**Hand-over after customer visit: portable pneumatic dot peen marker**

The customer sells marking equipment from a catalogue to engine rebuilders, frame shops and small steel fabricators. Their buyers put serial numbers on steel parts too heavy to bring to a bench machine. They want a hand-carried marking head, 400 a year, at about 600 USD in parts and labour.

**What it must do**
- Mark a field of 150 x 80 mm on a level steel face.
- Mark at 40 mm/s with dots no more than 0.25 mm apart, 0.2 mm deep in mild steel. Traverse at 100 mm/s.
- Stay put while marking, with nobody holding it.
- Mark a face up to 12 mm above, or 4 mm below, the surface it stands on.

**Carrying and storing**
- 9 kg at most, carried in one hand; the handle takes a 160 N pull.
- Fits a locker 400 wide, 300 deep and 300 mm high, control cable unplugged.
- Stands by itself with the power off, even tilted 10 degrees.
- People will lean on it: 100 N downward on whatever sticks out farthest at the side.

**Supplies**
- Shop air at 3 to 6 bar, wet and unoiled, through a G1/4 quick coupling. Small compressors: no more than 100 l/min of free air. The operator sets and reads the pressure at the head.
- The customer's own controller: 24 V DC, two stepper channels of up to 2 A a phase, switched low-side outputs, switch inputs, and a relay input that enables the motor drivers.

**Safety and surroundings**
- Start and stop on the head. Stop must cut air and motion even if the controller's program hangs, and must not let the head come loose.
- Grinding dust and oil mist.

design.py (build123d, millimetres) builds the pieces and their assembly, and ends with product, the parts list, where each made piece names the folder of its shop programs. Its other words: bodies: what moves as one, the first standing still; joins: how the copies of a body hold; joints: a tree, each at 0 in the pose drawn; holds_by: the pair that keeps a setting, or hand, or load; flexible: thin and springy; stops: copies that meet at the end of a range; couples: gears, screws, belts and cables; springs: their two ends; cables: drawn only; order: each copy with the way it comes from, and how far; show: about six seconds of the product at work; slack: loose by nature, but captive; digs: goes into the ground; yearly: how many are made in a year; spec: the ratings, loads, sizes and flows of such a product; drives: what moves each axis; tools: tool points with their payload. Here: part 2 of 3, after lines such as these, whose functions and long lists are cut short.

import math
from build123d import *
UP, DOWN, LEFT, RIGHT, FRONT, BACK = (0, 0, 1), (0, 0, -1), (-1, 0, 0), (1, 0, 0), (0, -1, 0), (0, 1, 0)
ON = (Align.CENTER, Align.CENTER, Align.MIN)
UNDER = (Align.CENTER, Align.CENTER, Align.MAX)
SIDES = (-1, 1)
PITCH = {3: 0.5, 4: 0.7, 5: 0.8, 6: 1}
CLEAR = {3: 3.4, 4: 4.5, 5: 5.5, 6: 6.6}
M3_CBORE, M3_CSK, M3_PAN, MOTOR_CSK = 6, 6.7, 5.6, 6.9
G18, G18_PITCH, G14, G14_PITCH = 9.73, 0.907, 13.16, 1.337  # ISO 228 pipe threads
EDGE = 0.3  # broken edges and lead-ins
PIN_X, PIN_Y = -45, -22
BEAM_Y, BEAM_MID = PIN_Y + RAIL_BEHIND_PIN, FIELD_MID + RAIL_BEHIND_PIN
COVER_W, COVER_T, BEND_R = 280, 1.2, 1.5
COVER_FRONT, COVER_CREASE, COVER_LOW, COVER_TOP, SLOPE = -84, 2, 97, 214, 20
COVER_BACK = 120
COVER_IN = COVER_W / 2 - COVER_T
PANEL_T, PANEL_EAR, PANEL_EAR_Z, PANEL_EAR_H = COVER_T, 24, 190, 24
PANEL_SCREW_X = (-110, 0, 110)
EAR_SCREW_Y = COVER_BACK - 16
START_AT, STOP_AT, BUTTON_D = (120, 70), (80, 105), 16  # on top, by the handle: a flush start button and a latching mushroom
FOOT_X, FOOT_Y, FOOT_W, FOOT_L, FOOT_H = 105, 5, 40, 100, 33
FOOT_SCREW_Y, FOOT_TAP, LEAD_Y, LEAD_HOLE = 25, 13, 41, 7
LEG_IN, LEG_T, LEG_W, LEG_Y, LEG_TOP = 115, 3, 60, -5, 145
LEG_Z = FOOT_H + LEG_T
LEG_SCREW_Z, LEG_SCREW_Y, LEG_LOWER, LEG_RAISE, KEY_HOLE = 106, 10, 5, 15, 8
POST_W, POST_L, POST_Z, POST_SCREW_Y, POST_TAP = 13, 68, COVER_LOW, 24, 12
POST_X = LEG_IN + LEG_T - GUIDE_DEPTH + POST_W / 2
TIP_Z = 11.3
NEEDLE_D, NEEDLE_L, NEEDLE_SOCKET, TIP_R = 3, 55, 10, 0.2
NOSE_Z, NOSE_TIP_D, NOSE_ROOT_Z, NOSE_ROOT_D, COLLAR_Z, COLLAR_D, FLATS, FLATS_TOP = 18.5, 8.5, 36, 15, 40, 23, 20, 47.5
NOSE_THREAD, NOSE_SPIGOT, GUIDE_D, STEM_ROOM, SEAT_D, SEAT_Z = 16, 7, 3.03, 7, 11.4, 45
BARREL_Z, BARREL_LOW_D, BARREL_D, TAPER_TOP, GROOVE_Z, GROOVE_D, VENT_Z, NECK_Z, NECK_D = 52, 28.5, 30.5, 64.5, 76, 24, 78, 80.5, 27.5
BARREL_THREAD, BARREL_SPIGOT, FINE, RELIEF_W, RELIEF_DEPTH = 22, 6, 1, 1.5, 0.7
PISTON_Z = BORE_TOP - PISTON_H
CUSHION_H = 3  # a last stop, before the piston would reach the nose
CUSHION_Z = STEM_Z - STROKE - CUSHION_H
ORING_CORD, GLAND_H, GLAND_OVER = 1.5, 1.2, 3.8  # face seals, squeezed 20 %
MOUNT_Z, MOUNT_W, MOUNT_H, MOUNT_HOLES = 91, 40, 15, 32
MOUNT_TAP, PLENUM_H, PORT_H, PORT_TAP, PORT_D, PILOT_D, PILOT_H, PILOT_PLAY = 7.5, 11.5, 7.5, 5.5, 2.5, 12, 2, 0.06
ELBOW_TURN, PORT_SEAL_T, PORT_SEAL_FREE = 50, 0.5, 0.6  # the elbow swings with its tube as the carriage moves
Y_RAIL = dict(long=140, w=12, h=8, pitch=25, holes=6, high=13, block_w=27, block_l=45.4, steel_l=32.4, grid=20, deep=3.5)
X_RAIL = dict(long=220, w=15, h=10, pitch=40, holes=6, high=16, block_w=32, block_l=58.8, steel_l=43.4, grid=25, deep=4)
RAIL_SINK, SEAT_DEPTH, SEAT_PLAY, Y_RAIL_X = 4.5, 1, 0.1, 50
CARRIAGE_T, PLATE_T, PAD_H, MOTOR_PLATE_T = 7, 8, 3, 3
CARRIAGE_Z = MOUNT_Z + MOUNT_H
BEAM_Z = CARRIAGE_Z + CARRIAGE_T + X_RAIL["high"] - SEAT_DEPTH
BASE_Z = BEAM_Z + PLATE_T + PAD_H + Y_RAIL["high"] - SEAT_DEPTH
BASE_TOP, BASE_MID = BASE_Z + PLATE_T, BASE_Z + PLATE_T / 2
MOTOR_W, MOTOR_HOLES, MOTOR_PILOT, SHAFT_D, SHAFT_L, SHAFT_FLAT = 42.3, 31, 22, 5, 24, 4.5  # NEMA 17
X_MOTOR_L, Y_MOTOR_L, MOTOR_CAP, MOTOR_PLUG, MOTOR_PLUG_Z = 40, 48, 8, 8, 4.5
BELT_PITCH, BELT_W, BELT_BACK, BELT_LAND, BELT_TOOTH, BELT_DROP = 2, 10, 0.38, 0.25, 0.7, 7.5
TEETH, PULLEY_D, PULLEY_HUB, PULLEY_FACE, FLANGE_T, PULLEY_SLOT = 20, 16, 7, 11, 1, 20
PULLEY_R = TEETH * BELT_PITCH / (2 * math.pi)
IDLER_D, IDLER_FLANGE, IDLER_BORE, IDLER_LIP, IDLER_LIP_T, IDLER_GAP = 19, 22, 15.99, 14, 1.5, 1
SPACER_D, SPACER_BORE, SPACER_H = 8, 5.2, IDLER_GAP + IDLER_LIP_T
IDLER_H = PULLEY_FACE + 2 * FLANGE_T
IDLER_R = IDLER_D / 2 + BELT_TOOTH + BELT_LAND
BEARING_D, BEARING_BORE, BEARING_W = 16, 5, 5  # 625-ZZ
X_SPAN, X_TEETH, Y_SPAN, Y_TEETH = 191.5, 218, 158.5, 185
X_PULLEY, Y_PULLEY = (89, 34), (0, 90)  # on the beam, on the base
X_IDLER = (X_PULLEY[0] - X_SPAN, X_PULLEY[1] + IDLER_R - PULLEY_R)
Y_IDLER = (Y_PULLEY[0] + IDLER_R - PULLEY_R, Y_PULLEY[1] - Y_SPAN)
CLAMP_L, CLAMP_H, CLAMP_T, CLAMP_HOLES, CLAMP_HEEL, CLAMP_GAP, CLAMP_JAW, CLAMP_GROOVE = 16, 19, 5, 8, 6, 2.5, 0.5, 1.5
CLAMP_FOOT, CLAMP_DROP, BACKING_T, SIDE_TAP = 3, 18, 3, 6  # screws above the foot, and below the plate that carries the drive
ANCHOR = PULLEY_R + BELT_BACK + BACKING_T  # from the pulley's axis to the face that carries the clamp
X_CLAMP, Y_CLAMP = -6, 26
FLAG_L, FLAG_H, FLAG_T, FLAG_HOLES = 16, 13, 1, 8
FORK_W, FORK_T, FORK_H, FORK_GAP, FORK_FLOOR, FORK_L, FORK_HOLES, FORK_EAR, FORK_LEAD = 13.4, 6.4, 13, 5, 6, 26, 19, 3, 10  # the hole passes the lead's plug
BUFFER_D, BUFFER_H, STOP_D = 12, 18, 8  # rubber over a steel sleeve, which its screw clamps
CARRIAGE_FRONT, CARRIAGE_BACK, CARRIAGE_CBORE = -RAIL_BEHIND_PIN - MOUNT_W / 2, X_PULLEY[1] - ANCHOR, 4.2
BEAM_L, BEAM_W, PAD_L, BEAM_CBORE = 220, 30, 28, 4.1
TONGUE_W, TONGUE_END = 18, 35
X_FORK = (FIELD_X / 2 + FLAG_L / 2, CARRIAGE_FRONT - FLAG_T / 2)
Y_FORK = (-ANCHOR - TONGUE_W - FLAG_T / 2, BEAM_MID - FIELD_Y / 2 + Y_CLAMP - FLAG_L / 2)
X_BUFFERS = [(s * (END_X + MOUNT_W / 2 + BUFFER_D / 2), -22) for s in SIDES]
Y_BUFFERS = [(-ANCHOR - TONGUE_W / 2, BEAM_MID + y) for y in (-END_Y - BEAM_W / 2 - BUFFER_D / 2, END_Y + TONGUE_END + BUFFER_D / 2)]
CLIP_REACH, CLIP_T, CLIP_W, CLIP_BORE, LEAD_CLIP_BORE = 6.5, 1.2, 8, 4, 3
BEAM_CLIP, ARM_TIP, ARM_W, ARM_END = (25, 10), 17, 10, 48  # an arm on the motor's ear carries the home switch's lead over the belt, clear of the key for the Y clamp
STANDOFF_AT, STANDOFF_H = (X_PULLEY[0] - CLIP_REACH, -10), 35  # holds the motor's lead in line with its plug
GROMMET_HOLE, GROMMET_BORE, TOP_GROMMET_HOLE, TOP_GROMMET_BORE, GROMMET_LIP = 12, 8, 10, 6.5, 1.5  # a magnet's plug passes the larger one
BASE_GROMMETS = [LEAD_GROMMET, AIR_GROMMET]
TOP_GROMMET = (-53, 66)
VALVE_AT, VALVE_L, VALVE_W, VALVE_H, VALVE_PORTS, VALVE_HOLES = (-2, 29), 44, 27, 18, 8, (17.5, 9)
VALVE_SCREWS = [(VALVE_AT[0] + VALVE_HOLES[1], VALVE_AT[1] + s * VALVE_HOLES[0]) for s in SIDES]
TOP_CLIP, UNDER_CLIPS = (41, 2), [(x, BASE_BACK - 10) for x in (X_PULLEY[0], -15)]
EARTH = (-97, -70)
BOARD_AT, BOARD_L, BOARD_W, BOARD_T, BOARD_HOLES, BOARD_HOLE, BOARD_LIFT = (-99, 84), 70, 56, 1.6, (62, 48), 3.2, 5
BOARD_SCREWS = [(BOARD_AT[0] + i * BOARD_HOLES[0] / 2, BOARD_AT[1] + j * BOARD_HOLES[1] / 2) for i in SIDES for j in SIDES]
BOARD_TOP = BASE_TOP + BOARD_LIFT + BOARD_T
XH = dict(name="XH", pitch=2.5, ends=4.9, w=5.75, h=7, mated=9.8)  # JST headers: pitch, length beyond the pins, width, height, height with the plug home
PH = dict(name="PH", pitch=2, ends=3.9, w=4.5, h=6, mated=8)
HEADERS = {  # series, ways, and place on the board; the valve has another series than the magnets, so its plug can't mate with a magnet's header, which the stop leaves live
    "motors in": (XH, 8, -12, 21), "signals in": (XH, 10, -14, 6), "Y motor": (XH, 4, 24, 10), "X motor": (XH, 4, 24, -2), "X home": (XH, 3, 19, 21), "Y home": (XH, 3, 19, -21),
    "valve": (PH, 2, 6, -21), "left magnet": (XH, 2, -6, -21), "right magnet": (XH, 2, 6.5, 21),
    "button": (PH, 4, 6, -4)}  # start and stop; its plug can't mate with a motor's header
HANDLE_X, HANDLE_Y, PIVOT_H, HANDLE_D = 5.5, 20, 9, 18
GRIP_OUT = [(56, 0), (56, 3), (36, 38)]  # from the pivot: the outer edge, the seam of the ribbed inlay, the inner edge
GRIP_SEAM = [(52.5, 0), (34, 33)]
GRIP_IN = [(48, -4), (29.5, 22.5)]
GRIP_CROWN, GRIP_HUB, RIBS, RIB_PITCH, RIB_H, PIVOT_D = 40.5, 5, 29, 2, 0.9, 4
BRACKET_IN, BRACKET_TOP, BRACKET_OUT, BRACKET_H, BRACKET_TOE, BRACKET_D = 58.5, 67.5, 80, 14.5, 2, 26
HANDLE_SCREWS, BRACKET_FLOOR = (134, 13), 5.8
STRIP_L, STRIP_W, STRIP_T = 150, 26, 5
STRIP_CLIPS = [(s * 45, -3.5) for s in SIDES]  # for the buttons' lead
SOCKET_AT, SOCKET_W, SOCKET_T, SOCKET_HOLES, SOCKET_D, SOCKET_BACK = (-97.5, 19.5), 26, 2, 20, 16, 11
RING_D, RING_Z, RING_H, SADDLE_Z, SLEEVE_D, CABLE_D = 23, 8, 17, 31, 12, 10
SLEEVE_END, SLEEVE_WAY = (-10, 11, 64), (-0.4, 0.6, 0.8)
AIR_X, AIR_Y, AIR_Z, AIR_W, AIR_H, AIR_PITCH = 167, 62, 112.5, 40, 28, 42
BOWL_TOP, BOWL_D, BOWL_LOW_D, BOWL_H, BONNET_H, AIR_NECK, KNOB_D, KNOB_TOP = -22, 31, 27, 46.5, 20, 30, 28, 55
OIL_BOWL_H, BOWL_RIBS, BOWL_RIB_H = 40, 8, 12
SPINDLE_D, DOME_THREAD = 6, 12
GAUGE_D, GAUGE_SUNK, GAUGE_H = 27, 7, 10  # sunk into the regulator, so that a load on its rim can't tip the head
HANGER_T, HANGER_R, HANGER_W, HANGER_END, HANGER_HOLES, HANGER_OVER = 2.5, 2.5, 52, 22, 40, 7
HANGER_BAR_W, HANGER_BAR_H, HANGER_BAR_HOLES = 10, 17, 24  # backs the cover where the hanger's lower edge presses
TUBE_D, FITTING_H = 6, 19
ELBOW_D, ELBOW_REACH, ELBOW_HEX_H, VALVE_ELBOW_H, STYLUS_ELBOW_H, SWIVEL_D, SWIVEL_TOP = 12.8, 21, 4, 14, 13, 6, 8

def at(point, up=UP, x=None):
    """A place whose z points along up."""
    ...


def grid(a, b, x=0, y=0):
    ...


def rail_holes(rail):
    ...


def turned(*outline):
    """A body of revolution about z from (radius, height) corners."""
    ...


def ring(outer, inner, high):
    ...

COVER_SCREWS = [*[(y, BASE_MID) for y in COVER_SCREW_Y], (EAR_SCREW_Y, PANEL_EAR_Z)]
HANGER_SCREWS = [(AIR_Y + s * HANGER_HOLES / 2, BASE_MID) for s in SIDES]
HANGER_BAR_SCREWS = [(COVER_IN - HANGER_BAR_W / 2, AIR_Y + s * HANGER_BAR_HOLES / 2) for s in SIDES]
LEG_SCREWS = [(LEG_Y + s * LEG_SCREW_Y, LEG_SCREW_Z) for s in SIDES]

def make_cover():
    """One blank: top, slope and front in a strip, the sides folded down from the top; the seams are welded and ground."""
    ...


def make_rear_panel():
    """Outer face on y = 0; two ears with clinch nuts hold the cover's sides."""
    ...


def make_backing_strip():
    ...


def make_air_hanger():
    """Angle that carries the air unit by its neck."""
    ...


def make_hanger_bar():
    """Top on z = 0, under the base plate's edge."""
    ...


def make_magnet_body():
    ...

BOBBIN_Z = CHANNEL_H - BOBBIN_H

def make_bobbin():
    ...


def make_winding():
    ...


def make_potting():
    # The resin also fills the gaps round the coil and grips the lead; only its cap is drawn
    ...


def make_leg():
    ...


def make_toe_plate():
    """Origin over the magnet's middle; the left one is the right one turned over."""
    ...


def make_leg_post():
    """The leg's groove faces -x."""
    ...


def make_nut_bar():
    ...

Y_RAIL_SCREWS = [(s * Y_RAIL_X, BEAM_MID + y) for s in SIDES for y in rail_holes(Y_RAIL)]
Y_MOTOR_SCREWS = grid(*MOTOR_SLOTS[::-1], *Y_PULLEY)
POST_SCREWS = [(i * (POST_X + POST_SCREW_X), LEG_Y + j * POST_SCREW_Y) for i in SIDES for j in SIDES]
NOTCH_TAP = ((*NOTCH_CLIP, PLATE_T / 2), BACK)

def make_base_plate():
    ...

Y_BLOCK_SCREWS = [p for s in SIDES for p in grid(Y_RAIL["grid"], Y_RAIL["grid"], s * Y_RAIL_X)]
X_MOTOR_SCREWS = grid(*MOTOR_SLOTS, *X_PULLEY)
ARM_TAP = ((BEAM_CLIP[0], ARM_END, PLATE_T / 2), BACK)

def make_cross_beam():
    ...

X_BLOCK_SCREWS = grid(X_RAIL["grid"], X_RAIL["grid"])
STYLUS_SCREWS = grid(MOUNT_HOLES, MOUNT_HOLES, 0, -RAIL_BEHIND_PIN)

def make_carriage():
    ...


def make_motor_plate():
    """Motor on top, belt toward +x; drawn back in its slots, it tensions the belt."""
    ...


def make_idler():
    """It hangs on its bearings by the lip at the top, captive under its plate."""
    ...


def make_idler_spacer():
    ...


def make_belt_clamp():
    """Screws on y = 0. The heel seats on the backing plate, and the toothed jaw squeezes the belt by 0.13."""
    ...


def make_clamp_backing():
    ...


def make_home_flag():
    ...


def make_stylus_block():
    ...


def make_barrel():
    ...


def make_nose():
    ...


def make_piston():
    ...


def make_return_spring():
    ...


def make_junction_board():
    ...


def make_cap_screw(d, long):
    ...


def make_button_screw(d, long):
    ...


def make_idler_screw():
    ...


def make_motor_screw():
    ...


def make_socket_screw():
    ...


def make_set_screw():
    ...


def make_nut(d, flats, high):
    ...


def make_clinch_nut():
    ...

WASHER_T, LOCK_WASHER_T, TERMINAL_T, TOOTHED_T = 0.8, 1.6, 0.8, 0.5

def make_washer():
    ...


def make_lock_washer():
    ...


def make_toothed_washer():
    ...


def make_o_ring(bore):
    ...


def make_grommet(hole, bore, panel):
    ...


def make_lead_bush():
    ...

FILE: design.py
def make_cushion():
    return ring(STEM_ROOM + 0.1, NEEDLE_D + 0.2, CUSHION_H)


def make_port_seal():
    return ring(8, 5, PORT_SEAL_FREE)


def make_cable_clip(bore):
    """Screw at the origin; the cable runs along y."""
    with BuildPart() as clip:
        with BuildSketch(Plane.XZ):
            with Locations((-4, 0)):
                Rectangle(4 + CLIP_REACH, 2 * CLIP_T, align=(Align.MIN, Align.MIN))
            with Locations((CLIP_REACH, bore / 2 + CLIP_T)):
                Circle(bore / 2 + CLIP_T)
                Circle(bore / 2, mode=Mode.SUBTRACT)
        extrude(amount=CLIP_W / 2, both=True)
        Hole(CLEAR[3] / 2)
    return clip.part


def make_standoff():
    with BuildPart() as standoff:
        with BuildSketch():
            RegularPolygon(5.5 / 2, 6, major_radius=False, rotation=30)
        extrude(amount=STANDOFF_H)
        Cylinder(3 / 2, 6, align=UNDER)
        with Locations((0, 0, STANDOFF_H)):
            Hole(3 / 2, 8)
    return standoff.part


def make_ring_terminal():
    with BuildPart() as terminal:
        Cylinder(4, TERMINAL_T, align=ON)
        Box(4, 9, TERMINAL_T, align=(Align.CENTER, Align.MIN, Align.MIN))
        Hole(4.3 / 2)
        with Locations(at((0, 7, 2.2), BACK)):
            add(ring(4.4, 2.5, 9))
    return terminal.part


# ---------------------------------------------------------------- Bought: motion

def rail_bar(rail, long, play):
    w, h = rail["w"] / 2 + play, rail["h"]
    half = [(w, -play), (w, 0.45 * h), (w - 1, 0.58 * h), (w - 1, 0.68 * h), (w, 0.8 * h), (w, h + play)]
    with BuildPart() as bar:
        with BuildSketch(Plane.YZ):
            Polygon(*half, *[(-y, z) for y, z in reversed(half)], align=None)
        extrude(amount=long / 2, both=True)
    return bar.part


def make_rail(rail):
    with BuildPart() as part:
        add(rail_bar(rail, rail["long"], 0))
        with Locations(*[(x, 0, rail["h"]) for x in rail_holes(rail)]):
            CounterBoreHole(3.5 / 2, M3_CBORE / 2, RAIL_SINK)
    return part.part


def make_rail_block(rail):
    high = 0.75 * rail["high"]
    with BuildPart() as block:
        with Locations((0, 0, rail["high"])):
            Box(rail["steel_l"], rail["block_w"], high, align=UNDER)
        with Locations((0, 0, rail["high"] - 0.5)):  # end caps with their wipers
            Box(rail["block_l"], rail["block_w"] - 1, high - 0.5, align=UNDER)
        add(rail_bar(rail, rail["block_l"], 0.05), mode=Mode.SUBTRACT)
        with Locations(*[(x, y, rail["high"]) for x, y in grid(rail["grid"], rail["grid"])]):
            Hole(3 / 2, rail["deep"] + 0.5)
    return block.part


def make_motor(long):
    """Flange on z = 0, shaft toward +z, keyed plug toward -y."""
    with BuildPart() as motor:
        for top, high, corner in ((0, MOTOR_CAP, 4), (-MOTOR_CAP, long - 2 * MOTOR_CAP, 6), (MOTOR_CAP - long, MOTOR_CAP, 4)):  # front cap, stator, rear cap
            with BuildSketch(Plane.XY.offset(top)) as section:
                Rectangle(MOTOR_W, MOTOR_W)
                chamfer(section.vertices(), corner)
            extrude(amount=-high)
        Cylinder(MOTOR_PILOT / 2, 2, align=ON)
        with Locations((0, 0, 2)):
            Hole(SHAFT_D / 2 + 0.03, long - 4)
        with Locations(*grid(MOTOR_HOLES, MOTOR_HOLES)):
            Hole(3 / 2, 4.5)
        with Locations((0, -MOTOR_W / 2, MOTOR_PLUG_Z - long)):
            Box(16, MOTOR_PLUG, 6, align=(Align.CENTER, Align.MAX, Align.CENTER))
    return motor.part


def make_motor_shaft(long):
    with BuildPart() as shaft:
        with Locations((0, 0, SHAFT_L)):
            Cylinder(SHAFT_D / 2, SHAFT_L + long - 6.1, align=UNDER)
        chamfer(shaft.edges().group_by(Axis.Z)[-1], EDGE)
        with Locations((0, SHAFT_FLAT - SHAFT_D / 2, SHAFT_L)):
            Box(SHAFT_D, SHAFT_D, 18, align=(Align.CENTER, Align.MIN, Align.MAX), mode=Mode.SUBTRACT)
    return shaft.part


def make_pulley():
    """Hub's end on z = 0."""
    with BuildPart() as pulley:
        Cylinder(PULLEY_D / 2, PULLEY_HUB + FLANGE_T, align=ON)
        with BuildSketch(Plane.XY.offset(PULLEY_HUB + FLANGE_T)):
            Circle(PULLEY_R - BELT_LAND)
            with PolarLocations(PULLEY_R - BELT_LAND - 0.1, TEETH, start_angle=180 / TEETH):
                Circle(BELT_TOOTH, mode=Mode.SUBTRACT)
        extrude(amount=PULLEY_FACE)
        with Locations((0, 0, PULLEY_HUB + FLANGE_T + PULLEY_FACE)):
            Cylinder(PULLEY_D / 2, FLANGE_T, align=ON)
        Hole(SHAFT_D / 2)
        with Locations(*[at((0, 0, PULLEY_HUB / 2), way) for way in (RIGHT, BACK)]):
            Cylinder(3 / 2, PULLEY_D, align=ON, mode=Mode.SUBTRACT)
    return pulley.part


def make_belt(span, teeth):
    """Pulley at the origin; the clamped run lies along +x at +y."""
    idler, lean = (span, PULLEY_R - IDLER_R), 2 * math.atan((IDLER_R - PULLEY_R) / span)
    ends = [span, span + IDLER_R * (math.pi + lean), 2 * span + IDLER_R * (math.pi + lean)]
    whole = ends[2] + PULLEY_R * (math.pi - lean)

    def spot(s, out):
        """The point that lies s along the pitch line and out beyond it."""
        if s < ends[0]:
            return s, PULLEY_R + out
        if s < ends[1]:
            a = (s - ends[0]) / IDLER_R
            return idler[0] + (IDLER_R + out) * math.sin(a), idler[1] + (IDLER_R + out) * math.cos(a)
        a, rest = math.pi + lean + max(s - ends[2], 0) / PULLEY_R, max(ends[2] - s, 0)
        return (PULLEY_R + out) * math.sin(a) + rest * math.cos(lean), (PULLEY_R + out) * math.cos(a) - rest * math.sin(lean)

    tooth = [(-0.65, 0), (-0.3, BELT_TOOTH), (0.3, BELT_TOOTH), (0.65, 0)]
    with BuildPart() as belt:
        with BuildSketch():
            with BuildLine():
                a, b, c, d = (spot(s, BELT_BACK) for s in (0, *ends))
                Line(a, b)
                ThreePointArc(b, (span + IDLER_R + BELT_BACK, idler[1]), c)
                Line(c, d)
                ThreePointArc(d, (-PULLEY_R - BELT_BACK, 0), a)
            make_face()
            Polygon(*[spot((k + 0.5) * whole / teeth + u, -BELT_LAND - deep) for k in range(teeth) for u, deep in tooth][::-1], align=None, mode=Mode.SUBTRACT)
        extrude(amount=BELT_W / 2, both=True)
    return belt.part


def make_bearing_inner():
    return ring(8.5, BEARING_BORE, BEARING_W)


def make_bearing_outer():
    with BuildPart() as outer:
        add(ring(BEARING_D, 8.6, BEARING_W))
        with Locations((0, 0, 0), (0, 0, BEARING_W)):  # the shields lie below the rings' faces
            Cylinder(6.7, 0.6, mode=Mode.SUBTRACT)
    return outer.part


def make_home_switch():
    """Slotted optical switch; seat on z = 0, the flag passes along x."""
    with BuildPart() as switch:
        with BuildSketch():
            SlotOverall(FORK_L, FORK_T)
            with GridLocations(FORK_HOLES, 0, 2, 1):
                Circle(3.2 / 2, mode=Mode.SUBTRACT)
        extrude(amount=FORK_EAR)
        Box(FORK_T, FORK_W, FORK_H, align=ON)
        with Locations((0, 0, FORK_FLOOR)):
            Box(FORK_T, FORK_GAP, FORK_H, align=ON, mode=Mode.SUBTRACT)
    return switch.part


def make_stop_sleeve():
    return ring(STOP_D, 5.3, BUFFER_H)


def make_buffer():
    return ring(BUFFER_D, STOP_D - 0.2, BUFFER_H - 0.5)


def make_needle():
    """Carbide point with a 90 degree cone; tip at the origin."""
    with BuildPart() as needle:
        with BuildSketch(Plane.XZ):
            with BuildLine():
                side = TIP_R * math.sqrt(0.5)
                RadiusArc((0, 0), (side, TIP_R - side), -TIP_R)
                Polyline((side, TIP_R - side), (NEEDLE_D / 2, NEEDLE_D / 2 + TIP_R - 2 * side), (NEEDLE_D / 2, NEEDLE_L), (0, NEEDLE_L), (0, 0))
            make_face()
        revolve(axis=Axis.Z)
    return needle.part


# ---------------------------------------------------------------- Bought: handle and electrics, their insides

def make_handle_grip():
    """Pivot along x through the origin: a smooth bow with a ribbed inlay."""
    (foot, _), knee, shoulder = GRIP_OUT
    (x0, z0), (x1, z1) = GRIP_IN
    seam = [(s * x, z) for s in SIDES for x, z in [(GRIP_SEAM[0][0], -GRIP_HUB), *GRIP_SEAM][::-s]]
    with BuildPart() as inlay:
        with BuildSketch(Plane.XZ):
            Polygon(*seam, (x0, -GRIP_HUB), (x1, z1 + RIB_H), (-x1, z1 + RIB_H), (-x0, -GRIP_HUB), align=None)
        extrude(amount=HANDLE_D / 2 - 1.5, both=True)
        fillet(inlay.edges().filter_by(Axis.Y, reverse=True).filter_by(lambda e: abs(e.center().X) < (x0 + x1) / 2 + 1 and e.center().Z < z1 + 2 * RIB_H), 3)
        with BuildSketch(*[Plane.YZ.offset((k - (RIBS - 1) / 2) * RIB_PITCH) for k in range(RIBS)]) as rib:
            with Locations((0, z1)):
                Rectangle(HANDLE_D - 1.2, GRIP_SEAM[1][1] - z1, align=(Align.CENTER, Align.MIN))
            fillet(rib.vertices().group_by(Axis.Y)[0], 3 + RIB_H)
        extrude(amount=0.6, both=True)
        with Locations(*[(s * (x1 + f * (x0 - x1)), 0, z1 + f * (z0 - z1)) for s in SIDES for f in (0.35, 0.65)]):  # creases in the legs
            Cylinder(0.9, HANDLE_D, rotation=(90, 0, 0), mode=Mode.SUBTRACT)
    with BuildPart() as grip:
        with BuildSketch(Plane.XZ) as bow:
            with BuildLine():
                Polyline(shoulder, knee, (foot, -GRIP_HUB), (-foot, -GRIP_HUB), (-knee[0], knee[1]), (-shoulder[0], shoulder[1]))
                ThreePointArc(shoulder, (0, GRIP_CROWN), (-shoulder[0], shoulder[1]))
            make_face()
            fillet(bow.vertices().group_by(Axis.Y)[-1], 9)
        extrude(amount=HANDLE_D / 2, both=True)
        fillet(grip.edges().filter_by(Axis.Y, reverse=True).filter_by(lambda e: e.center().Z > 0.1 - GRIP_HUB), 2.5)
        with BuildSketch(Plane.XZ):
            Polygon(*seam, align=None)
        extrude(amount=HANDLE_D, both=True, mode=Mode.SUBTRACT)
        add(inlay.part)
        with BuildSketch(Plane.YZ):  # the legs narrow to the pivot
            Circle(GRIP_HUB - 0.1)
            Polygon((GRIP_HUB - 0.1, 0), (HANDLE_D, 30), (0, 3 * GRIP_CROWN), (-HANDLE_D, 30), (0.1 - GRIP_HUB, 0), align=None)
        extrude(amount=foot + 1, both=True, mode=Mode.INTERSECT)
        with Locations(*[at((s * foot, 0, 0), (s, 0, 0)) for s in SIDES]):
            Cylinder(PIVOT_D / 2, 12, mode=Mode.SUBTRACT)
    return grip.part


def make_handle_bracket():
    """Origin under the handle's middle; the pivot pin is moulded in."""
    with BuildPart() as bracket:
        with BuildSketch(Plane.XZ):
            Polygon((BRACKET_IN, 0), (BRACKET_OUT, 0), (BRACKET_OUT, BRACKET_TOE), (BRACKET_TOP, BRACKET_H), (BRACKET_IN, BRACKET_H), align=None)
        extrude(amount=BRACKET_D / 2, both=True)
        fillet(bracket.edges().filter_by(lambda e: e.center().Z > 0.1), 0.8)
        with Locations(*[(HANDLE_SCREWS[0] / 2, s * HANDLE_SCREWS[1] / 2, BRACKET_H) for s in SIDES]):
            CounterBoreHole(CLEAR[5] / 2, 4.6, BRACKET_H - BRACKET_FLOOR)
        with Locations(at((BRACKET_IN, 0, PIVOT_H), LEFT)):
            Cylinder(PIVOT_D / 2, 8, align=ON)
            Cylinder(2.8, BRACKET_IN - GRIP_OUT[0][0] - 0.1, align=ON)
    return bracket.part


def make_socket():
    with BuildPart() as socket:
        with BuildSketch():
            RectangleRounded(SOCKET_W, SOCKET_W, 3)
            with Locations(*grid(SOCKET_HOLES, SOCKET_HOLES)):
                Circle(3.2 / 2, mode=Mode.SUBTRACT)
        extrude(amount=SOCKET_T)
        Cylinder(20 / 2, RING_Z + 8, align=ON)
        Cylinder(SOCKET_D / 2, SOCKET_BACK, align=UNDER)
        with Locations((0, 0, RING_Z + 8)):
            Hole(8, 9)
            with Locations((0, -8, 0)):  # key
                Box(2, 2, 9, align=UNDER)
    return socket.part


def make_plug():
    """On the socket's origin: coupling ring, back shell and saddle clamp."""
    top = RING_Z + RING_H
    with BuildPart() as plug:
        add(turned((10, RING_Z - 2), (RING_D / 2 + 0.3, RING_Z - 2), (RING_D / 2 + 0.3, RING_Z + 1.5), (RING_D / 2 - 0.5, RING_Z + 1.5), (RING_D / 2 - 0.5, RING_Z + 2.5), (RING_D / 2, RING_Z + 2.5), (RING_D / 2 - 0.3, top - 1),
                   (RING_D / 2 - 2, top + 0.5), (7, top + 1), (7, SADDLE_Z + 3), (SLEEVE_D / 2, SADDLE_Z + 3), (SLEEVE_D / 2, top), (0, top), (0, RING_Z - 0.5), (6.8, RING_Z - 0.5), (6.8, RING_Z + 8), (10, RING_Z + 8)))
        with Locations(Location((0, 0, SADDLE_Z), (0, 0, -50))):
            with PolarLocations(8.8, 2):
                Box(5, 6, 6)
                with Locations(at((0, 0, 0), FRONT)):
                    with Locations((0, 0, 3)):
                        Cylinder(1.3, 11, align=UNDER)
                        Cylinder(2.4, 1.8, align=ON)
    return plug.part


def make_cable_sleeve():
    root, end = Vector(0, 0, SADDLE_Z + 3), Vector(SLEEVE_END)
    third = (end - root).length / 3
    with BuildPart() as sleeve:
        with BuildLine() as way:
            Line((0, 0, RING_Z + RING_H), root)
            Bezier(root, root + (0, 0, third), end - Vector(SLEEVE_WAY).normalized() * third, end)
        with BuildSketch(Plane.XY.offset(RING_Z + RING_H)):
            Circle(SLEEVE_D / 2)
            Circle(CABLE_D / 2, mode=Mode.SUBTRACT)
        sweep(path=way.wire())
    return sleeve.part


def make_header(series, ways):
    """Keyed header with its plug home; its pins are left out"""
    long = (ways - 1) * series["pitch"] + series["ends"]
    with BuildPart() as header:
        Box(long, series["w"], series["h"], align=ON)
        Box(long - 1.6, series["w"] - 1.65, series["mated"], align=ON)
        with Locations(*[(s * (long / 2 - 2.2), -series["w"] / 2, series["h"]) for s in SIDES]):
            Box(1, 1.6, 4, align=UNDER, mode=Mode.SUBTRACT)
    return header.part


BUTTON_DEPTH, BUTTON_TAB, BUTTON_TRAVEL = 26, 5, 2.5
MUSHROOM_D, MUSHROOM_H, MUSHROOM_TOP, MUSHROOM_TRAVEL, STOP_COLLAR_D, STOP_COLLAR_H, STOP_BARREL, STOP_DEPTH = 30, 14, 27, 4, 20, 5, 9.5, 28
STOP_BLOCK = 8.8


def make_button_body():
    with BuildPart() as body:
        add(turned((0, -BUTTON_DEPTH), (7, -BUTTON_DEPTH), (7, -15), (BUTTON_D / 2, -15), (BUTTON_D / 2, 0), (9, 0), (9, 1.2), (8.2, 2), (6.1, 2), (6.1, -3), (0, -3)))
        with Locations((-3, 0, -BUTTON_DEPTH), (3, 0, -BUTTON_DEPTH)):
            Box(0.5, 2.8, BUTTON_TAB, align=UNDER)
    return body.part


def make_button_cap():
    with BuildPart() as cap:
        with Locations((0, 0, -0.5)):
            Cylinder(6.05, BUTTON_TRAVEL, align=ON)
        fillet(cap.edges().group_by(Axis.Z)[-1], 0.5)
    return cap.part


def make_stop_body():
    with BuildPart() as body:
        Cylinder(STOP_COLLAR_D / 2, STOP_COLLAR_H, align=ON)
        fillet(body.edges().group_by(Axis.Z)[-1], 1.2)
        Cylinder(BUTTON_D / 2, STOP_BARREL, align=UNDER)
        with Locations((0, 0, STOP_COLLAR_H)):
            Hole(6.6, MUSHROOM_TRAVEL + 2)
    return body.part


def make_mushroom():
    with BuildPart() as head:
        with Locations((0, 0, MUSHROOM_TOP)):
            Cylinder(MUSHROOM_D / 2, MUSHROOM_H, align=UNDER)
        fillet(head.edges().group_by(Axis.Z)[-1], MUSHROOM_H / 2)
        fillet(head.edges().group_by(Axis.Z)[0], 1.5)
        with Locations((0, 0, STOP_COLLAR_H - 2)):
            Cylinder(6.55, MUSHROOM_H, align=ON)
    return head.part


def make_stop_contact():
    """Coupling on the barrel's end, with one contact block and its two tabs toward +y."""
    with BuildPart() as contact:
        with Locations((0, 0, -STOP_BARREL)):
            Box(STOP_COLLAR_D, STOP_COLLAR_D, 6, align=UNDER)
        fillet(contact.edges().filter_by(Axis.Z), 2)
        with Locations((0, STOP_BLOCK / 2, -STOP_DEPTH)):
            Box(2 * STOP_BLOCK, STOP_BLOCK, STOP_DEPTH - STOP_BARREL, align=ON)
            with GridLocations(0, STOP_BLOCK / 2, 1, 2):
                Box(2.8, 0.5, BUTTON_TAB, align=UNDER)
    return contact.part


# ---------------------------------------------------------------- Bought: air, the insides

def make_air_body():
    """Origin on the regulator's port axis; air flows toward +y."""
    with BuildPart() as body:
        for y in (0, AIR_PITCH):
            with BuildSketch(Plane((0, y, 0))) as block:
                Rectangle(AIR_W, AIR_W)
                chamfer(block.vertices(), 6)
            extrude(amount=AIR_H / 2, both=True)
            with Locations((0, y, BOWL_TOP)):
                Cylinder(18.5, -BOWL_TOP, align=ON)
                Cylinder(BOWL_D / 2, 6, align=ON, mode=Mode.SUBTRACT)
        with Locations((0, AIR_PITCH / 2, 0)):
            Box(26, 4, 24)
        with Locations((0, 0, BONNET_H + 11)):  # adjusting spindle
            Cylinder(SPINDLE_D / 2, 10, align=ON)
        with Locations((0, 0, BOWL_TOP + 6)):  # stud for the filter element
            Cylinder(SPINDLE_D / 2, 10, align=UNDER)
        with Locations((0, AIR_PITCH, AIR_H / 2)):
            Hole(DOME_THREAD / 2, 5)
        add(turned((0, 0), (19, 0), (19, AIR_H / 2), (17.5, BONNET_H), (AIR_NECK / 2, BONNET_H), (AIR_NECK / 2, BONNET_H + 11), (0, BONNET_H + 11)))
        with Locations(at((0, -AIR_W / 2, 0), FRONT), at((0, AIR_PITCH + AIR_W / 2, 0), BACK)):
            Hole(G14 / 2, 10)
            Hole(4, AIR_PITCH + 1)
        with Locations(at((AIR_W / 2, 0, 0), RIGHT)):
            CounterBoreHole(1.5, GAUGE_D / 2 - 1, GAUGE_SUNK, AIR_W / 2)
    return body.part


def make_air_knob():
    with BuildPart() as knob:
        with Locations((0, 0, BONNET_H + 11)):
            Cylinder(KNOB_D / 2, KNOB_TOP - BONNET_H - 11, align=ON)
        chamfer(knob.edges().group_by(Axis.Z)[-1], 1.5)
        with PolarLocations(KNOB_D / 2 + 1, 12):
            with Locations((0, 0, BONNET_H + 17)):
                Cylinder(2, KNOB_TOP, align=ON, mode=Mode.SUBTRACT)
        Cylinder(SPINDLE_D / 2 + 0.05, BONNET_H + 21.5, align=ON, mode=Mode.SUBTRACT)
    return knob.part


def make_air_nut():
    with BuildPart() as nut:
        add(ring(42, AIR_NECK, 4.5))
        with PolarLocations(22, 12, start_angle=15):
            Cylinder(2.5, 10, mode=Mode.SUBTRACT)
    return nut.part


def make_bowl(deep, drain):
    """Rim of the collar on z = 0."""
    with BuildPart() as bowl:
        for wall, mode in ((0, Mode.ADD), (2, Mode.SUBTRACT)):
            with BuildSketch(Plane.XZ) as half:
                Polygon((0, 6), (0, wall - deep), (BOWL_LOW_D / 2 - wall, wall - deep), (BOWL_D / 2 - wall, 0), (BOWL_D / 2 - wall, 6), align=None)
                fillet(half.vertices().group_by(Axis.Y)[0].sort_by(Axis.X)[-1], 9 - wall)
            revolve(axis=Axis.Z, mode=mode)
            if not wall:
                with PolarLocations(BOWL_D / 2 - 0.5, BOWL_RIBS, start_angle=180 / BOWL_RIBS):  # grip ribs
                    Box(2, 1.5, BOWL_RIB_H, align=UNDER)
        if drain:
            Hole(3)
    return bowl.part


def make_filter_element():
    return turned((SPINDLE_D / 2, 6), (SPINDLE_D / 2, -5), (0, -5), (0, -17), (12.5, -17), (12.5, -15.5), (5, -13.5), (9.5, -13.5), (9.5, 6))


def make_drain_valve():
    with BuildPart() as drain:
        add(turned((0, 5), (0, -13), (2.2, -13), (2.2, -7), (4, -6.5), (4, -4), (3, -4), (3, 2), (4.4, 2), (4.4, 4), (3, 5)))
        with BuildSketch():
            RegularPolygon(5.5, 6, major_radius=False)
        extrude(amount=-4.5)
    return drain.part


def make_sight_dome():
    with BuildPart() as dome:
        Cylinder(8, 17, align=ON)
        fillet(dome.edges().group_by(Axis.Z)[-1], 4)
        Cylinder(4, 22, align=ON)
        Cylinder(DOME_THREAD / 2, 4, align=UNDER)
    return dome.part


def make_gauge_case():
    r = GAUGE_D / 2
    with BuildPart() as case:
        add(turned((0, 0), (r - 1, 0), (r - 1, GAUGE_SUNK), (r, GAUGE_SUNK), (r, GAUGE_H), (r - 2, GAUGE_H), (r - 2, GAUGE_H - 4), (0, GAUGE_H - 4)))
        fillet(case.edges().group_by(Axis.Z)[0], 2)
        with Locations((0, 0, GAUGE_H - 4)):  # pointer on its arbor
            Cylinder(1.5, 2.3, align=ON)
            with Locations(Location((0, 0, 1.5), (0, 0, 110))):
                Box(8, 1, 0.5, align=(Align.MIN, Align.CENTER, Align.MIN))
    return case.part


def make_gauge_dial():
    with BuildPart() as dial:
        add(ring(GAUGE_D - 4, 3, 1))
        with Locations((0, 0, 1)):
            with PolarLocations(GAUGE_D / 2 - 5, 11, start_angle=-45, angular_range=270, endpoint=True):
                Box(3, 0.6, 0.6, mode=Mode.SUBTRACT)
    return dial.part


def make_gauge_window():
    with BuildPart() as window:
        Cylinder(GAUGE_D / 2 - 2, 1, align=ON)
    return window.part


def hex_stud(thread, long, flats, high, bore):
    with BuildPart() as stud:
        with BuildSketch():
            RegularPolygon(flats / 2, 6, major_radius=False)
        extrude(amount=high)
        Cylinder(thread / 2, long, align=UNDER)
        Hole(bore / 2)
    return stud.part


def make_inlet_plug():
    with BuildPart() as plug:
        add(hex_stud(G14, 8, 14, 7, 7.5))
        add(turned((3.75, 7), (6.5, 7), (6.5, 14), (5, 15), (5, 18), (6.5, 19), (6.5, 21), (5.5, 22), (5.5, 29), (3.75, 29)))
    return plug.part


def make_push_fitting(thread, flats):
    with BuildPart() as fitting:
        add(hex_stud(thread, 6, flats, 5, 4.5))
        add(turned((2.25, 5), (5.9, 5), (5.9, FITTING_H - 2.5), (4, FITTING_H - 2.5), (4, FITTING_H - 1.4), (5, FITTING_H - 1.4), (5, FITTING_H), (2.25, FITTING_H)))
        with Locations((0, 0, FITTING_H)):
            Hole(TUBE_D / 2 + 0.1, 16)
    return fitting.part

def make_elbow_body(axis):
    """It begins above the stud's hexagon; the tube goes in from +x, at the height axis."""
    r = ELBOW_D / 2
    with BuildPart() as body:
        with Locations((0, 0, ELBOW_HEX_H)):
            Cylinder(r - 0.5, axis - ELBOW_HEX_H, align=ON)
        with Locations(at((-r, 0, axis), RIGHT)):
            end = ELBOW_REACH + r
            add(turned((0, 0), (0.4 * r, 0), (r, 0.6 * r), (r, end - 2.5), (4, end - 2.5), (4, end - 1.4), (5, end - 1.4), (5, end), (0, end)))
        with Locations(at((ELBOW_REACH, 0, axis), RIGHT)):
            CounterBoreHole(PORT_D / 2 + 0.2, TUBE_D / 2 + 0.1, 16, ELBOW_REACH + 2)
        Cylinder(PORT_D / 2, axis, align=ON, mode=Mode.SUBTRACT)
    return body.part


def make_valve_elbow():
    with BuildPart() as elbow:
        add(hex_stud(G18, 6, 13, ELBOW_HEX_H, PORT_D))
        add(make_elbow_body(VALVE_ELBOW_H))
    return elbow.part


def make_elbow_stud():
    with BuildPart() as part:
        add(hex_stud(5, 4, 12, ELBOW_HEX_H, PORT_D))
        add(ring(SWIVEL_D, PORT_D, SWIVEL_TOP))
    return part.part


def make_stylus_elbow():
    with BuildPart() as elbow:
        add(make_elbow_body(STYLUS_ELBOW_H))
        Cylinder(SWIVEL_D / 2 + 0.05, SWIVEL_TOP + 0.05, align=ON, mode=Mode.SUBTRACT)
    return elbow.part


def make_silencer():
    with BuildPart() as silencer:
        add(hex_stud(G18, 6, 12, 4, 5))
        add(turned((0, 4), (5.5, 4), (4, 16), (0, 16)))
    return silencer.part


VALVE_GLAND = (68, 27.5)


def make_valve():
    """Lying on its side: outlet at +y, supply and exhaust at -y, coil and plug at +x."""
    with BuildPart() as valve:
        Box(VALVE_L, VALVE_W, VALVE_H, align=ON)
        fillet(valve.edges().filter_by(Axis.X), 1)
        for x, y, long, wide in ((-24.5, 0, 5, 26), (28, 0, 12, 26), (47, -0.5, 26, 26), (47.5, 25.5, 25, 26)):  # end cap, pilot, coil, plug
            with Locations((x, y, VALVE_H / 2)):
                Box(long, wide, VALVE_H - 1)
        with Locations(*[at((60, y, VALVE_H / 2), RIGHT) for y in (-0.5, VALVE_GLAND[1])]):  # coil nut and cable gland
            Cylinder(6, VALVE_GLAND[0] - 60, align=ON)
        with Locations(*[(s * VALVE_HOLES[0], VALVE_HOLES[1], 0) for s in SIDES]):
            Hole(3.3 / 2)
        with Locations(at((0, VALVE_W / 2, VALVE_H / 2), BACK), *[at((s * VALVE_PORTS, -VALVE_W / 2, VALVE_H / 2), FRONT) for s in SIDES]):
            Hole(G18 / 2, 8)
    return valve.part


# ---------------------------------------------------------------- Places

def on_beam(x, y, z):
    return x, BEAM_Y + y, z


def on_carriage(x, y, z):
    return PIN_X + x, BEAM_Y + y, z


def on_stylus(z, x=0, y=0):
    return PIN_X + x, PIN_Y + y, z


# Each drive, Y then X: pulley and idler on the underside of their plate, and the way from one to the other
DRIVES = [((*Y_PULLEY, BASE_Z), (*Y_IDLER, BASE_Z), FRONT), (on_beam(*X_PULLEY, BEAM_Z), on_beam(*X_IDLER, BEAM_Z), LEFT)]
MOTOR_RISE = PLATE_T + MOTOR_PLATE_T
MOTOR_PLATES = [at(Vector(p) + (0, 0, PLATE_T), UP, way) for p, _, way in DRIVES]
MOTORS = [at(Vector(p) + (0, 0, MOTOR_RISE), DOWN, turn) for (p, *_), turn in zip(DRIVES, (BACK, LEFT))]
PULLEYS = [m * Location((0, 0, MOTOR_RISE + BELT_DROP - PULLEY_FACE / 2 - FLANGE_T - PULLEY_HUB)) for m in MOTORS]
IDLERS = [at(Vector(p) - (0, 0, SPACER_H)) for _, p, _ in DRIVES]
BEARINGS = [i * Location((0, 0, -k * BEARING_W)) for i in IDLERS for k in (1, 2)]
BELTS = [at(Vector(p) - (0, 0, BELT_DROP), up, way) for (p, _, way), up in zip(DRIVES, (DOWN, UP))]
ANCHORS = [at(on_beam(-ANCHOR, Y_CLAMP, BASE_Z - CLAMP_DROP), RIGHT, BACK), at(on_carriage(X_CLAMP, CARRIAGE_BACK, BEAM_Z - CLAMP_DROP), BACK, LEFT)]
FLAGS = [at(on_beam(-ANCHOR - TONGUE_W, Y_CLAMP, BASE_Z - CLAMP_DROP), LEFT, FRONT), at(on_carriage(0, CARRIAGE_FRONT, BEAM_Z - CLAMP_DROP), FRONT, RIGHT)]
FORKS = [at((*Y_FORK, BASE_Z), DOWN, BACK), at(on_beam(*X_FORK, BEAM_Z), DOWN)]
BUFFERS = [*[at((*p, BASE_Z), DOWN) for p in Y_BUFFERS], *[at(on_beam(*p, BEAM_Z), DOWN) for p in X_BUFFERS]]
STANDOFF = at(on_beam(*STANDOFF_AT, BEAM_Z + PLATE_T))
STRIP = Location((HANDLE_X, HANDLE_Y, COVER_TOP - COVER_T - STRIP_T))
CLIPS = [  # X motor's lead on beam and base, right magnet's lead under the base, buttons' lead under the cover
    STANDOFF * Location((0, 0, STANDOFF_H)), at((*TOP_CLIP, BASE_TOP)), *[at((*p, BASE_Z), DOWN, BACK) for p in UNDER_CLIPS], *[STRIP * at((*p, 0), DOWN, BACK) for p in STRIP_CLIPS]]
LEAD_CLIPS = [  # X home switch's lead on the beam, and at both ends of its loop
    at(on_beam(*BEAM_CLIP, BEAM_Z + PLATE_T)), Location(on_beam(0, 0, BEAM_Z)) * at(*ARM_TAP), Location((0, 0, BASE_Z)) * at(*NOTCH_TAP, LEFT)]
LEG_CLAMPS = [at((s * (POST_X + POST_W / 2), y, z), (s, 0, 0)) for s in SIDES for y, z in LEG_SCREWS]
FEET = [(s * FOOT_X, FOOT_Y) for s in SIDES]
MAGNET_LEAD_Y = FOOT_Y + LEAD_Y
AIR = at((AIR_X, AIR_Y, AIR_Z))
GAUGE = at((AIR_X + AIR_W / 2 - GAUGE_SUNK, AIR_Y, AIR_Z), RIGHT)
AIR_OUTLET = AIR * at((0, AIR_PITCH + AIR_W / 2, 0), BACK)
VALVE = at((*VALVE_AT, BASE_TOP), UP, FRONT)
VALVE_IN, VALVE_EXHAUST = (VALVE * at((s * VALVE_PORTS, -VALVE_W / 2, VALVE_H / 2), FRONT) for s in SIDES)
VALVE_OUT = VALVE * at((0, VALVE_W / 2, VALVE_H / 2), BACK, LEFT) * Rotation(0, 0, 25)
STYLUS_PORT = at(on_stylus(MOUNT_Z + PORT_H, 0, MOUNT_W / 2 + PORT_SEAL_T), BACK)
STYLUS_ELBOW = STYLUS_PORT * Rotation(0, 0, ELBOW_TURN)
SOCKET = at((*SOCKET_AT, COVER_TOP))
HANDLE = (HANDLE_X, HANDLE_Y, COVER_TOP + PIVOT_H)
START, STOP = (at((*p, COVER_TOP)) for p in (START_AT, STOP_AT))


def lift(z, x=0, y=0):
    return Location((x, y, z))


def headers(*kind):
    return [Location((BOARD_AT[0] + x, BOARD_AT[1] + y, BOARD_TOP)) * make_header(series, ways) for series, ways, x, y in HEADERS.values() if (series, ways) == kind]


if __name__ == "__main__":
    m3 = {long: make_cap_screw(3, long) for long in (6, 8, 10, 12, 25)}
    m4 = {long: make_cap_screw(4, long) for long in (8, 10, 20)}
    cover_screw, y_rail, y_block, base_grommet = make_button_screw(4, 8), make_rail(Y_RAIL), make_rail_block(Y_RAIL), make_grommet(GROMMET_HOLE, GROMMET_BORE, PLATE_T)
    motor_plate, idler, pulley, clamp, magnet, leg = make_motor_plate(), make_idler(), make_pulley(), make_belt_clamp(), make_magnet_body(), make_leg()
    motor_screws = [*[(*p, BASE_TOP + MOTOR_PLATE_T) for p in Y_MOTOR_SCREWS], *[on_beam(*p, BEAM_Z + MOTOR_RISE) for p in X_MOTOR_SCREWS]]
    foot_screws = [at((x, y + s * FOOT_SCREW_Y, LEG_Z)) for x, y in FEET for s in SIDES]
    socket_screws = grid(SOCKET_HOLES, SOCKET_HOLES)
    assembly = Compound(children=[
        Location((0, 0, BASE_Z)) * make_base_plate(),  # Base plate-1
        *[at((s * POST_X, LEG_Y, POST_Z), UP, (s, 0, 0)) * make_leg_post() for s in SIDES],  # Leg post
        *[at((*p, BASE_TOP)) * make_cap_screw(5, 16) for p in POST_SCREWS],  # Post screw
        *[at((s * LEG_IN, LEG_Y, LEG_Z), (s, 0, 0), (0, s, 0)) * leg for s in SIDES],  # Leg
        *[at((s * LEG_IN, LEG_Y, LEG_SCREW_Z), (-s, 0, 0)) * make_nut_bar() for s in SIDES],  # Nut bar
        *[p * lift(LOCK_WASHER_T) * make_cap_screw(6, 20) for p in LEG_CLAMPS],  # Leg screw
        at((*FEET[0], LEG_Z), DOWN, LEFT) * make_toe_plate(),  # Toe plate-1
        at((*FEET[1], FOOT_H)) * make_toe_plate(),  # Toe plate-2
        *[Location((*p, 0)) * magnet for p in FEET],  # Magnet body
        *[Location((*p, BOBBIN_Z)) * make_bobbin() for p in FEET],  # Bobbin
        *[Location((*p, BOBBIN_Z)) * make_winding() for p in FEET],  # Winding
        *[Location((*p, 0)) * make_potting() for p in FEET],  # Potting
        *[Location((x, MAGNET_LEAD_Y, FOOT_H)) * make_lead_bush() for x, _ in FEET],  # Lead bush
        *[p * make_lock_washer() for p in foot_screws + LEG_CLAMPS],  # Lock washer
        *[p * lift(LOCK_WASHER_T) * make_cap_screw(6, 16) for p in foot_screws],  # Magnet screw
        *[at((s * Y_RAIL_X, BEAM_MID, BASE_Z + SEAT_DEPTH), DOWN, BACK) * y_rail for s in SIDES],  # Y rail
        *[at(on_beam(s * Y_RAIL_X, 0, BASE_Z + SEAT_DEPTH), DOWN, BACK) * y_block for s in SIDES],  # Y block
        *[at((*p, BASE_Z + SEAT_DEPTH - Y_RAIL["h"] + RAIL_SINK), DOWN) * m3[10] for p in Y_RAIL_SCREWS],  # Y rail screw
        Location(on_beam(0, 0, BEAM_Z)) * make_cross_beam(),  # Cross beam-1
        *[at(on_beam(*p, BEAM_Z + BEAM_CBORE), DOWN) * m3[10] for p in Y_BLOCK_SCREWS],  # Y block screw
        at(on_beam(0, 0, BEAM_Z + SEAT_DEPTH), DOWN) * make_rail(X_RAIL),  # X rail-1
        at(on_carriage(0, 0, BEAM_Z + SEAT_DEPTH), DOWN) * make_rail_block(X_RAIL),  # X block-1
        *[at(on_beam(x, 0, BEAM_Z + SEAT_DEPTH - X_RAIL["h"] + RAIL_SINK), DOWN) * m3[12] for x in rail_holes(X_RAIL)],  # X rail screw
        Location(on_carriage(0, 0, CARRIAGE_Z)) * make_carriage(),  # Carriage-1
        *[at(on_carriage(*p, CARRIAGE_Z + CARRIAGE_CBORE), DOWN) * m3[6] for p in X_BLOCK_SCREWS],  # X block screw
        *[p * motor_plate for p in MOTOR_PLATES],  # Motor plate
        *[at(p) * make_washer() for p in motor_screws],  # Washer
        *[at(p) * lift(WASHER_T) * m4[10] for p in motor_screws],  # Tension screw
        MOTORS[0] * make_motor(Y_MOTOR_L),  # Y motor-1
        MOTORS[0] * make_motor_shaft(Y_MOTOR_L),  # Y motor shaft-1
        MOTORS[1] * make_motor(X_MOTOR_L),  # X motor-1
        MOTORS[1] * make_motor_shaft(X_MOTOR_L),  # X motor shaft-1
        *[p * at((x, y, 0.1), DOWN) * make_motor_screw() for p in MOTOR_PLATES for x, y in grid(MOTOR_HOLES, MOTOR_HOLES)],  # Motor screw
        *[p * pulley for p in PULLEYS],  # Pulley
        *[p * at((x, y, PULLEY_HUB / 2), way) * lift(5) * make_set_screw() for p in PULLEYS for x, y, way in ((SHAFT_D / 2, 0, RIGHT), (0, SHAFT_FLAT - SHAFT_D / 2, BACK))],  # Set screw
        *[p * lift(IDLER_LIP_T - IDLER_H) * idler for p in IDLERS],  # Idler
        *[p * make_bearing_inner() for p in BEARINGS],  # Bearing inner ring
        *[p * make_bearing_outer() for p in BEARINGS],  # Bearing outer ring
        *[p * make_idler_spacer() for p in IDLERS],  # Idler spacer
        *[p * at((0, 0, -2 * BEARING_W), DOWN) * make_idler_screw() for p in IDLERS],  # Idler screw
        BELTS[0] * make_belt(Y_SPAN, Y_TEETH),  # Y belt-1
        BELTS[1] * make_belt(X_SPAN, X_TEETH),  # X belt-1
        *[p * make_clamp_backing() for p in ANCHORS],  # Clamp backing
        *[p * at((0, 0, BACKING_T), DOWN, LEFT) * clamp for p in ANCHORS],  # Belt clamp
        *[p * lift(BACKING_T + CLAMP_T, s * CLAMP_HOLES / 2) * m3[12] for p in ANCHORS for s in SIDES],  # Clamp screw
        *[p * make_home_flag() for p in FLAGS],  # Home flag
        *[p * lift(FLAG_T, s * FLAG_HOLES / 2) * m3[6] for p in FLAGS for s in SIDES],  # Flag screw
        *[p * make_home_switch() for p in FORKS],  # Home switch
        *[p * lift(FORK_EAR, s * FORK_HOLES / 2) * m3[8] for p in FORKS for s in SIDES],  # Switch screw
        *[p * make_stop_sleeve() for p in BUFFERS],  # Stop sleeve
        *[p * lift(0.25) * make_buffer() for p in BUFFERS],  # Buffer
        *[p * lift(BUFFER_H) * make_cap_screw(5, 25) for p in BUFFERS],  # Buffer screw
        Location(on_stylus(MOUNT_Z)) * make_stylus_block(),  # Stylus block-1
        *[at(on_carriage(*p, MOUNT_Z), DOWN) * m4[20] for p in STYLUS_SCREWS],  # Stylus screw
        Location(on_stylus(BARREL_Z)) * make_barrel(),  # Barrel-1
        Location(on_stylus(MOUNT_Z + GLAND_H / 2)) * make_o_ring(BARREL_THREAD),  # Barrel O-ring-1
        Location(on_stylus(NOSE_Z)) * make_nose(),  # Nose-1
        Location(on_stylus(CUSHION_Z)) * make_cushion(),  # Cushion-1
        Location(on_stylus(BARREL_Z + GLAND_H / 2)) * make_o_ring(NOSE_THREAD),  # Nose O-ring-1
        Location(on_stylus(PISTON_Z)) * make_piston(),  # Piston-1
        Location(on_stylus(TIP_Z)) * make_needle(),  # Carbide needle-1
        Location(on_stylus(SEAT_Z)) * make_return_spring(),  # Return spring-1
        STYLUS_PORT * lift(-(PORT_SEAL_T + PORT_SEAL_FREE) / 2) * make_port_seal(),  # Port seal-1
        STYLUS_PORT * make_elbow_stud(),  # Elbow stud-1
        STYLUS_ELBOW * make_stylus_elbow(),  # Stylus elbow-1
        VALVE * make_valve(),  # Valve-1
        *[at((*p, BASE_TOP + VALVE_H)) * m3[25] for p in VALVE_SCREWS],  # Valve screw
        VALVE_IN * make_push_fitting(G18, 13),  # Valve fitting-1
        VALVE_OUT * make_valve_elbow(),  # Valve elbow-1
        VALVE_EXHAUST * make_silencer(),  # Silencer-1
        Location((*BOARD_AT, BASE_TOP + BOARD_LIFT)) * make_junction_board(),  # Junction board-1
        *[Location((*p, BASE_TOP)) * ring(6, 3.2, BOARD_LIFT) for p in BOARD_SCREWS],  # Board spacer
        *[Location((*p, BOARD_TOP)) * m3[12] for p in BOARD_SCREWS],  # Board screw
        *headers(XH, 2),  # Header 2 way
        *headers(XH, 3),  # Header 3 way
        *headers(XH, 4),  # Header 4 way
        *headers(XH, 8),  # Header 8 way
        *headers(XH, 10),  # Header 10 way
        *headers(PH, 2),  # Valve header
        *headers(PH, 4),  # Button header
        *[Location((*p, BASE_Z)) * base_grommet for p in BASE_GROMMETS],  # Base grommet
        STANDOFF * make_standoff(),  # Standoff-1
        *[p * make_cable_clip(CLIP_BORE) for p in CLIPS],  # Cable clip
        *[p * lift(2 * CLIP_T) * m3[8] for p in CLIPS[:4]],  # Clip screw
        *[p * lift(2 * CLIP_T) * m3[6] for p in CLIPS[4:]],  # Strip screw
        *[p * make_cable_clip(LEAD_CLIP_BORE) for p in LEAD_CLIPS],  # Lead clip
        *[p * lift(2 * CLIP_T) * m3[6] for p in LEAD_CLIPS],  # Lead clip screw
        Location((*EARTH, BASE_TOP)) * make_ring_terminal(),  # Earth terminal-1
        Location((*EARTH, BASE_TOP + TERMINAL_T)) * make_toothed_washer(),  # Earth washer-1
        Location((*EARTH, BASE_TOP + TERMINAL_T + TOOTHED_T)) * m4[8],  # Earth screw-1
        Location((0, COVER_BACK, 0)) * make_rear_panel(),  # Rear panel-1
        *[at((s * (COVER_IN - PANEL_T), EAR_SCREW_Y, PANEL_EAR_Z), (-s, 0, 0)) * make_clinch_nut() for s in SIDES],  # Clinch nut
        *[at((x, COVER_BACK, BASE_MID), BACK) * cover_screw for x in PANEL_SCREW_X],  # Panel screw
        START * make_button_body(),  # Button body-1
        START * make_button_cap(),  # Start button-1
        STOP * make_stop_body(),  # Stop body-1
        STOP * make_mushroom(),  # Stop button-1
        STOP * make_stop_contact(),  # Stop contact-1
        *[p * lift(-COVER_T - 3) * make_nut(BUTTON_D, 18, 3) for p in (START, STOP)],  # Button nut
        Location((0, 0, 0)) * make_cover(),  # Cover-1
        *[at((s * COVER_W / 2, y, z), (s, 0, 0)) * cover_screw for s in SIDES for y, z in COVER_SCREWS],  # Cover screw
        Location((*TOP_GROMMET, COVER_TOP - COVER_T)) * make_grommet(TOP_GROMMET_HOLE, TOP_GROMMET_BORE, COVER_T),  # Cover grommet-1
        STRIP * make_backing_strip(),  # Backing strip-1
        Location(HANDLE) * make_handle_grip(),  # Handle grip-1
        *[at((HANDLE_X, HANDLE_Y, COVER_TOP), UP, (s, 0, 0)) * make_handle_bracket() for s in SIDES],  # Handle bracket
        *[at((*p, COVER_TOP + BRACKET_FLOOR)) * make_cap_screw(5, 12) for p in grid(*HANDLE_SCREWS, HANDLE_X, HANDLE_Y)],  # Handle screw
        SOCKET * make_socket(),  # Socket-1
        *[SOCKET * lift(SOCKET_T, *p) * make_socket_screw() for p in socket_screws],  # Socket screw
        *[SOCKET * lift(-COVER_T - 2.4, *p) * make_nut(3, 5.5, 2.4) for p in socket_screws],  # Socket nut
        SOCKET * make_plug(),  # Plug-1
        SOCKET * make_cable_sleeve(),  # Cable sleeve-1
        AIR * lift(BONNET_H) * make_air_hanger(),  # Air hanger-1
        *[at((COVER_W / 2 + HANGER_T, y, z), RIGHT) * make_button_screw(4, 10) for y, z in HANGER_SCREWS],  # Hanger screw
        Location((COVER_IN - HANGER_BAR_W / 2, AIR_Y, BASE_Z)) * make_hanger_bar(),  # Hanger bar-1
        *[at((*p, BASE_Z - HANGER_BAR_H), DOWN) * make_cap_screw(5, 25) for p in HANGER_BAR_SCREWS],  # Hanger bar screw
        AIR * make_air_body(),  # Air unit body-1
        AIR * make_air_knob(),  # Regulator knob-1
        AIR * lift(BONNET_H + HANGER_T) * make_air_nut(),  # Air unit nut-1
        AIR * lift(BOWL_TOP) * make_bowl(BOWL_H, True),  # Filter bowl-1
        AIR * lift(BOWL_TOP) * make_filter_element(),  # Filter element-1
        AIR * lift(BOWL_TOP - BOWL_H) * make_drain_valve(),  # Drain valve-1
        AIR * lift(BOWL_TOP, 0, AIR_PITCH) * make_bowl(OIL_BOWL_H, False),  # Oil bowl-1
        AIR * lift(AIR_H / 2, 0, AIR_PITCH) * make_sight_dome(),  # Sight dome-1
        GAUGE * make_gauge_case(),  # Gauge case-1
        GAUGE * lift(GAUGE_H - 4) * make_gauge_dial(),  # Gauge dial-1
        GAUGE * lift(GAUGE_H - 1.3) * make_gauge_window(),  # Gauge window-1
        AIR * at((0, -AIR_W / 2, 0), FRONT) * make_inlet_plug(),  # Inlet plug-1
        AIR_OUTLET * make_push_fitting(G14, 16),  # Outlet fitting-1
    ])


# ---------------------------------------------------------------- The product

def copies(name, *numbers):
    return [f"{name}-{n}" for n in numbers]


def every(name, count):
    return copies(name, *range(1, count + 1))


def made(name, material, finish):
    return {name: {"folder": name.lower().replace(" ", "_"), "material": material, "finish": finish}}


def bought(name, what, material=None, finish=None, grams=None, threads=None):
    entry = {"bought": what, "material": material, "finish": finish, "grams": grams, "threads": threads}
    return {name: {key: value for key, value in entry.items() if value}}


def thread(male, d, pitch, start, way, long):
    return {"male": male, "d": d, "pitch": pitch, "from": list(start), "to": list(Vector(start) + Vector(way) * long)}


def stud(d, pitch, long):
    return [thread(True, d, pitch, (0, 0, 0), DOWN, long)]


def block_threads(rail):
    return [thread(False, 3, PITCH[3], (x, y, rail["high"]), DOWN, rail["deep"]) for x, y in grid(rail["grid"], rail["grid"])]


def put(names, way=UP, travel=40, **more):
    return {"put": [names] if isinstance(names, str) else names, "from": list(way), "travel": travel, **more}


def spot(place, x=0, y=0, z=0):
    return tuple((place * Location((x, y, z))).position)


def laid(d, finish, *corners):
    """A cable in straight runs from corner to corner, each (body, point), bent on a little over three diameters."""
    p = [Vector(point) for _, point in corners]
    runs = [(b - a).normalized() for a, b in zip(p, p[1:])]
    through = [(corners[0][0], p[0], runs[0])]
    for (body, _), corner, a, b in zip(corners[1:], p[1:], runs, runs[1:]):
        half, r = math.radians(a.get_angle(b)) / 2, 3.35 * d
        reach = r * math.tan(half)
        through += [(body, corner - a * reach, a), (body, corner + (b - a).normalized() * (r / math.cos(half) - r), (a + b).normalized()), (body, corner + b * reach, b)]
    through.append((corners[-1][0], p[-1], runs[-1]))
    return {"d": d, "finish": finish, "through": [[body, list(point), list(way)] for body, point, way in through]}


def hung(d, finish, *points):
    """A cable that hangs through points, each (body, point) or (body, point, direction)."""
    p, through = [Vector(point[1]) for point in points], []
    for k, (body, point, *way) in enumerate(points):
        if not way:
            a, b = p[k] - p[k - 1], p[k + 1] - p[k]
            way = [a * (b.length / a.length) + b * (a.length / b.length)]
        through.append([body, list(point), list(Vector(way[0]).normalized())])
    return {"d": d, "finish": finish, "through": through}


def spliced(*runs):
    """One cable that is laid in some stretches and hangs in others."""
    return {**runs[0], "through": [point for run in runs for point in run["through"]]}


def fixed(*points):
    return [("frame", point) for point in points]


def carried(*points):
    """Points that ride with the beam, measured from its middle."""
    return [("beam", on_beam(*point)) for point in points]
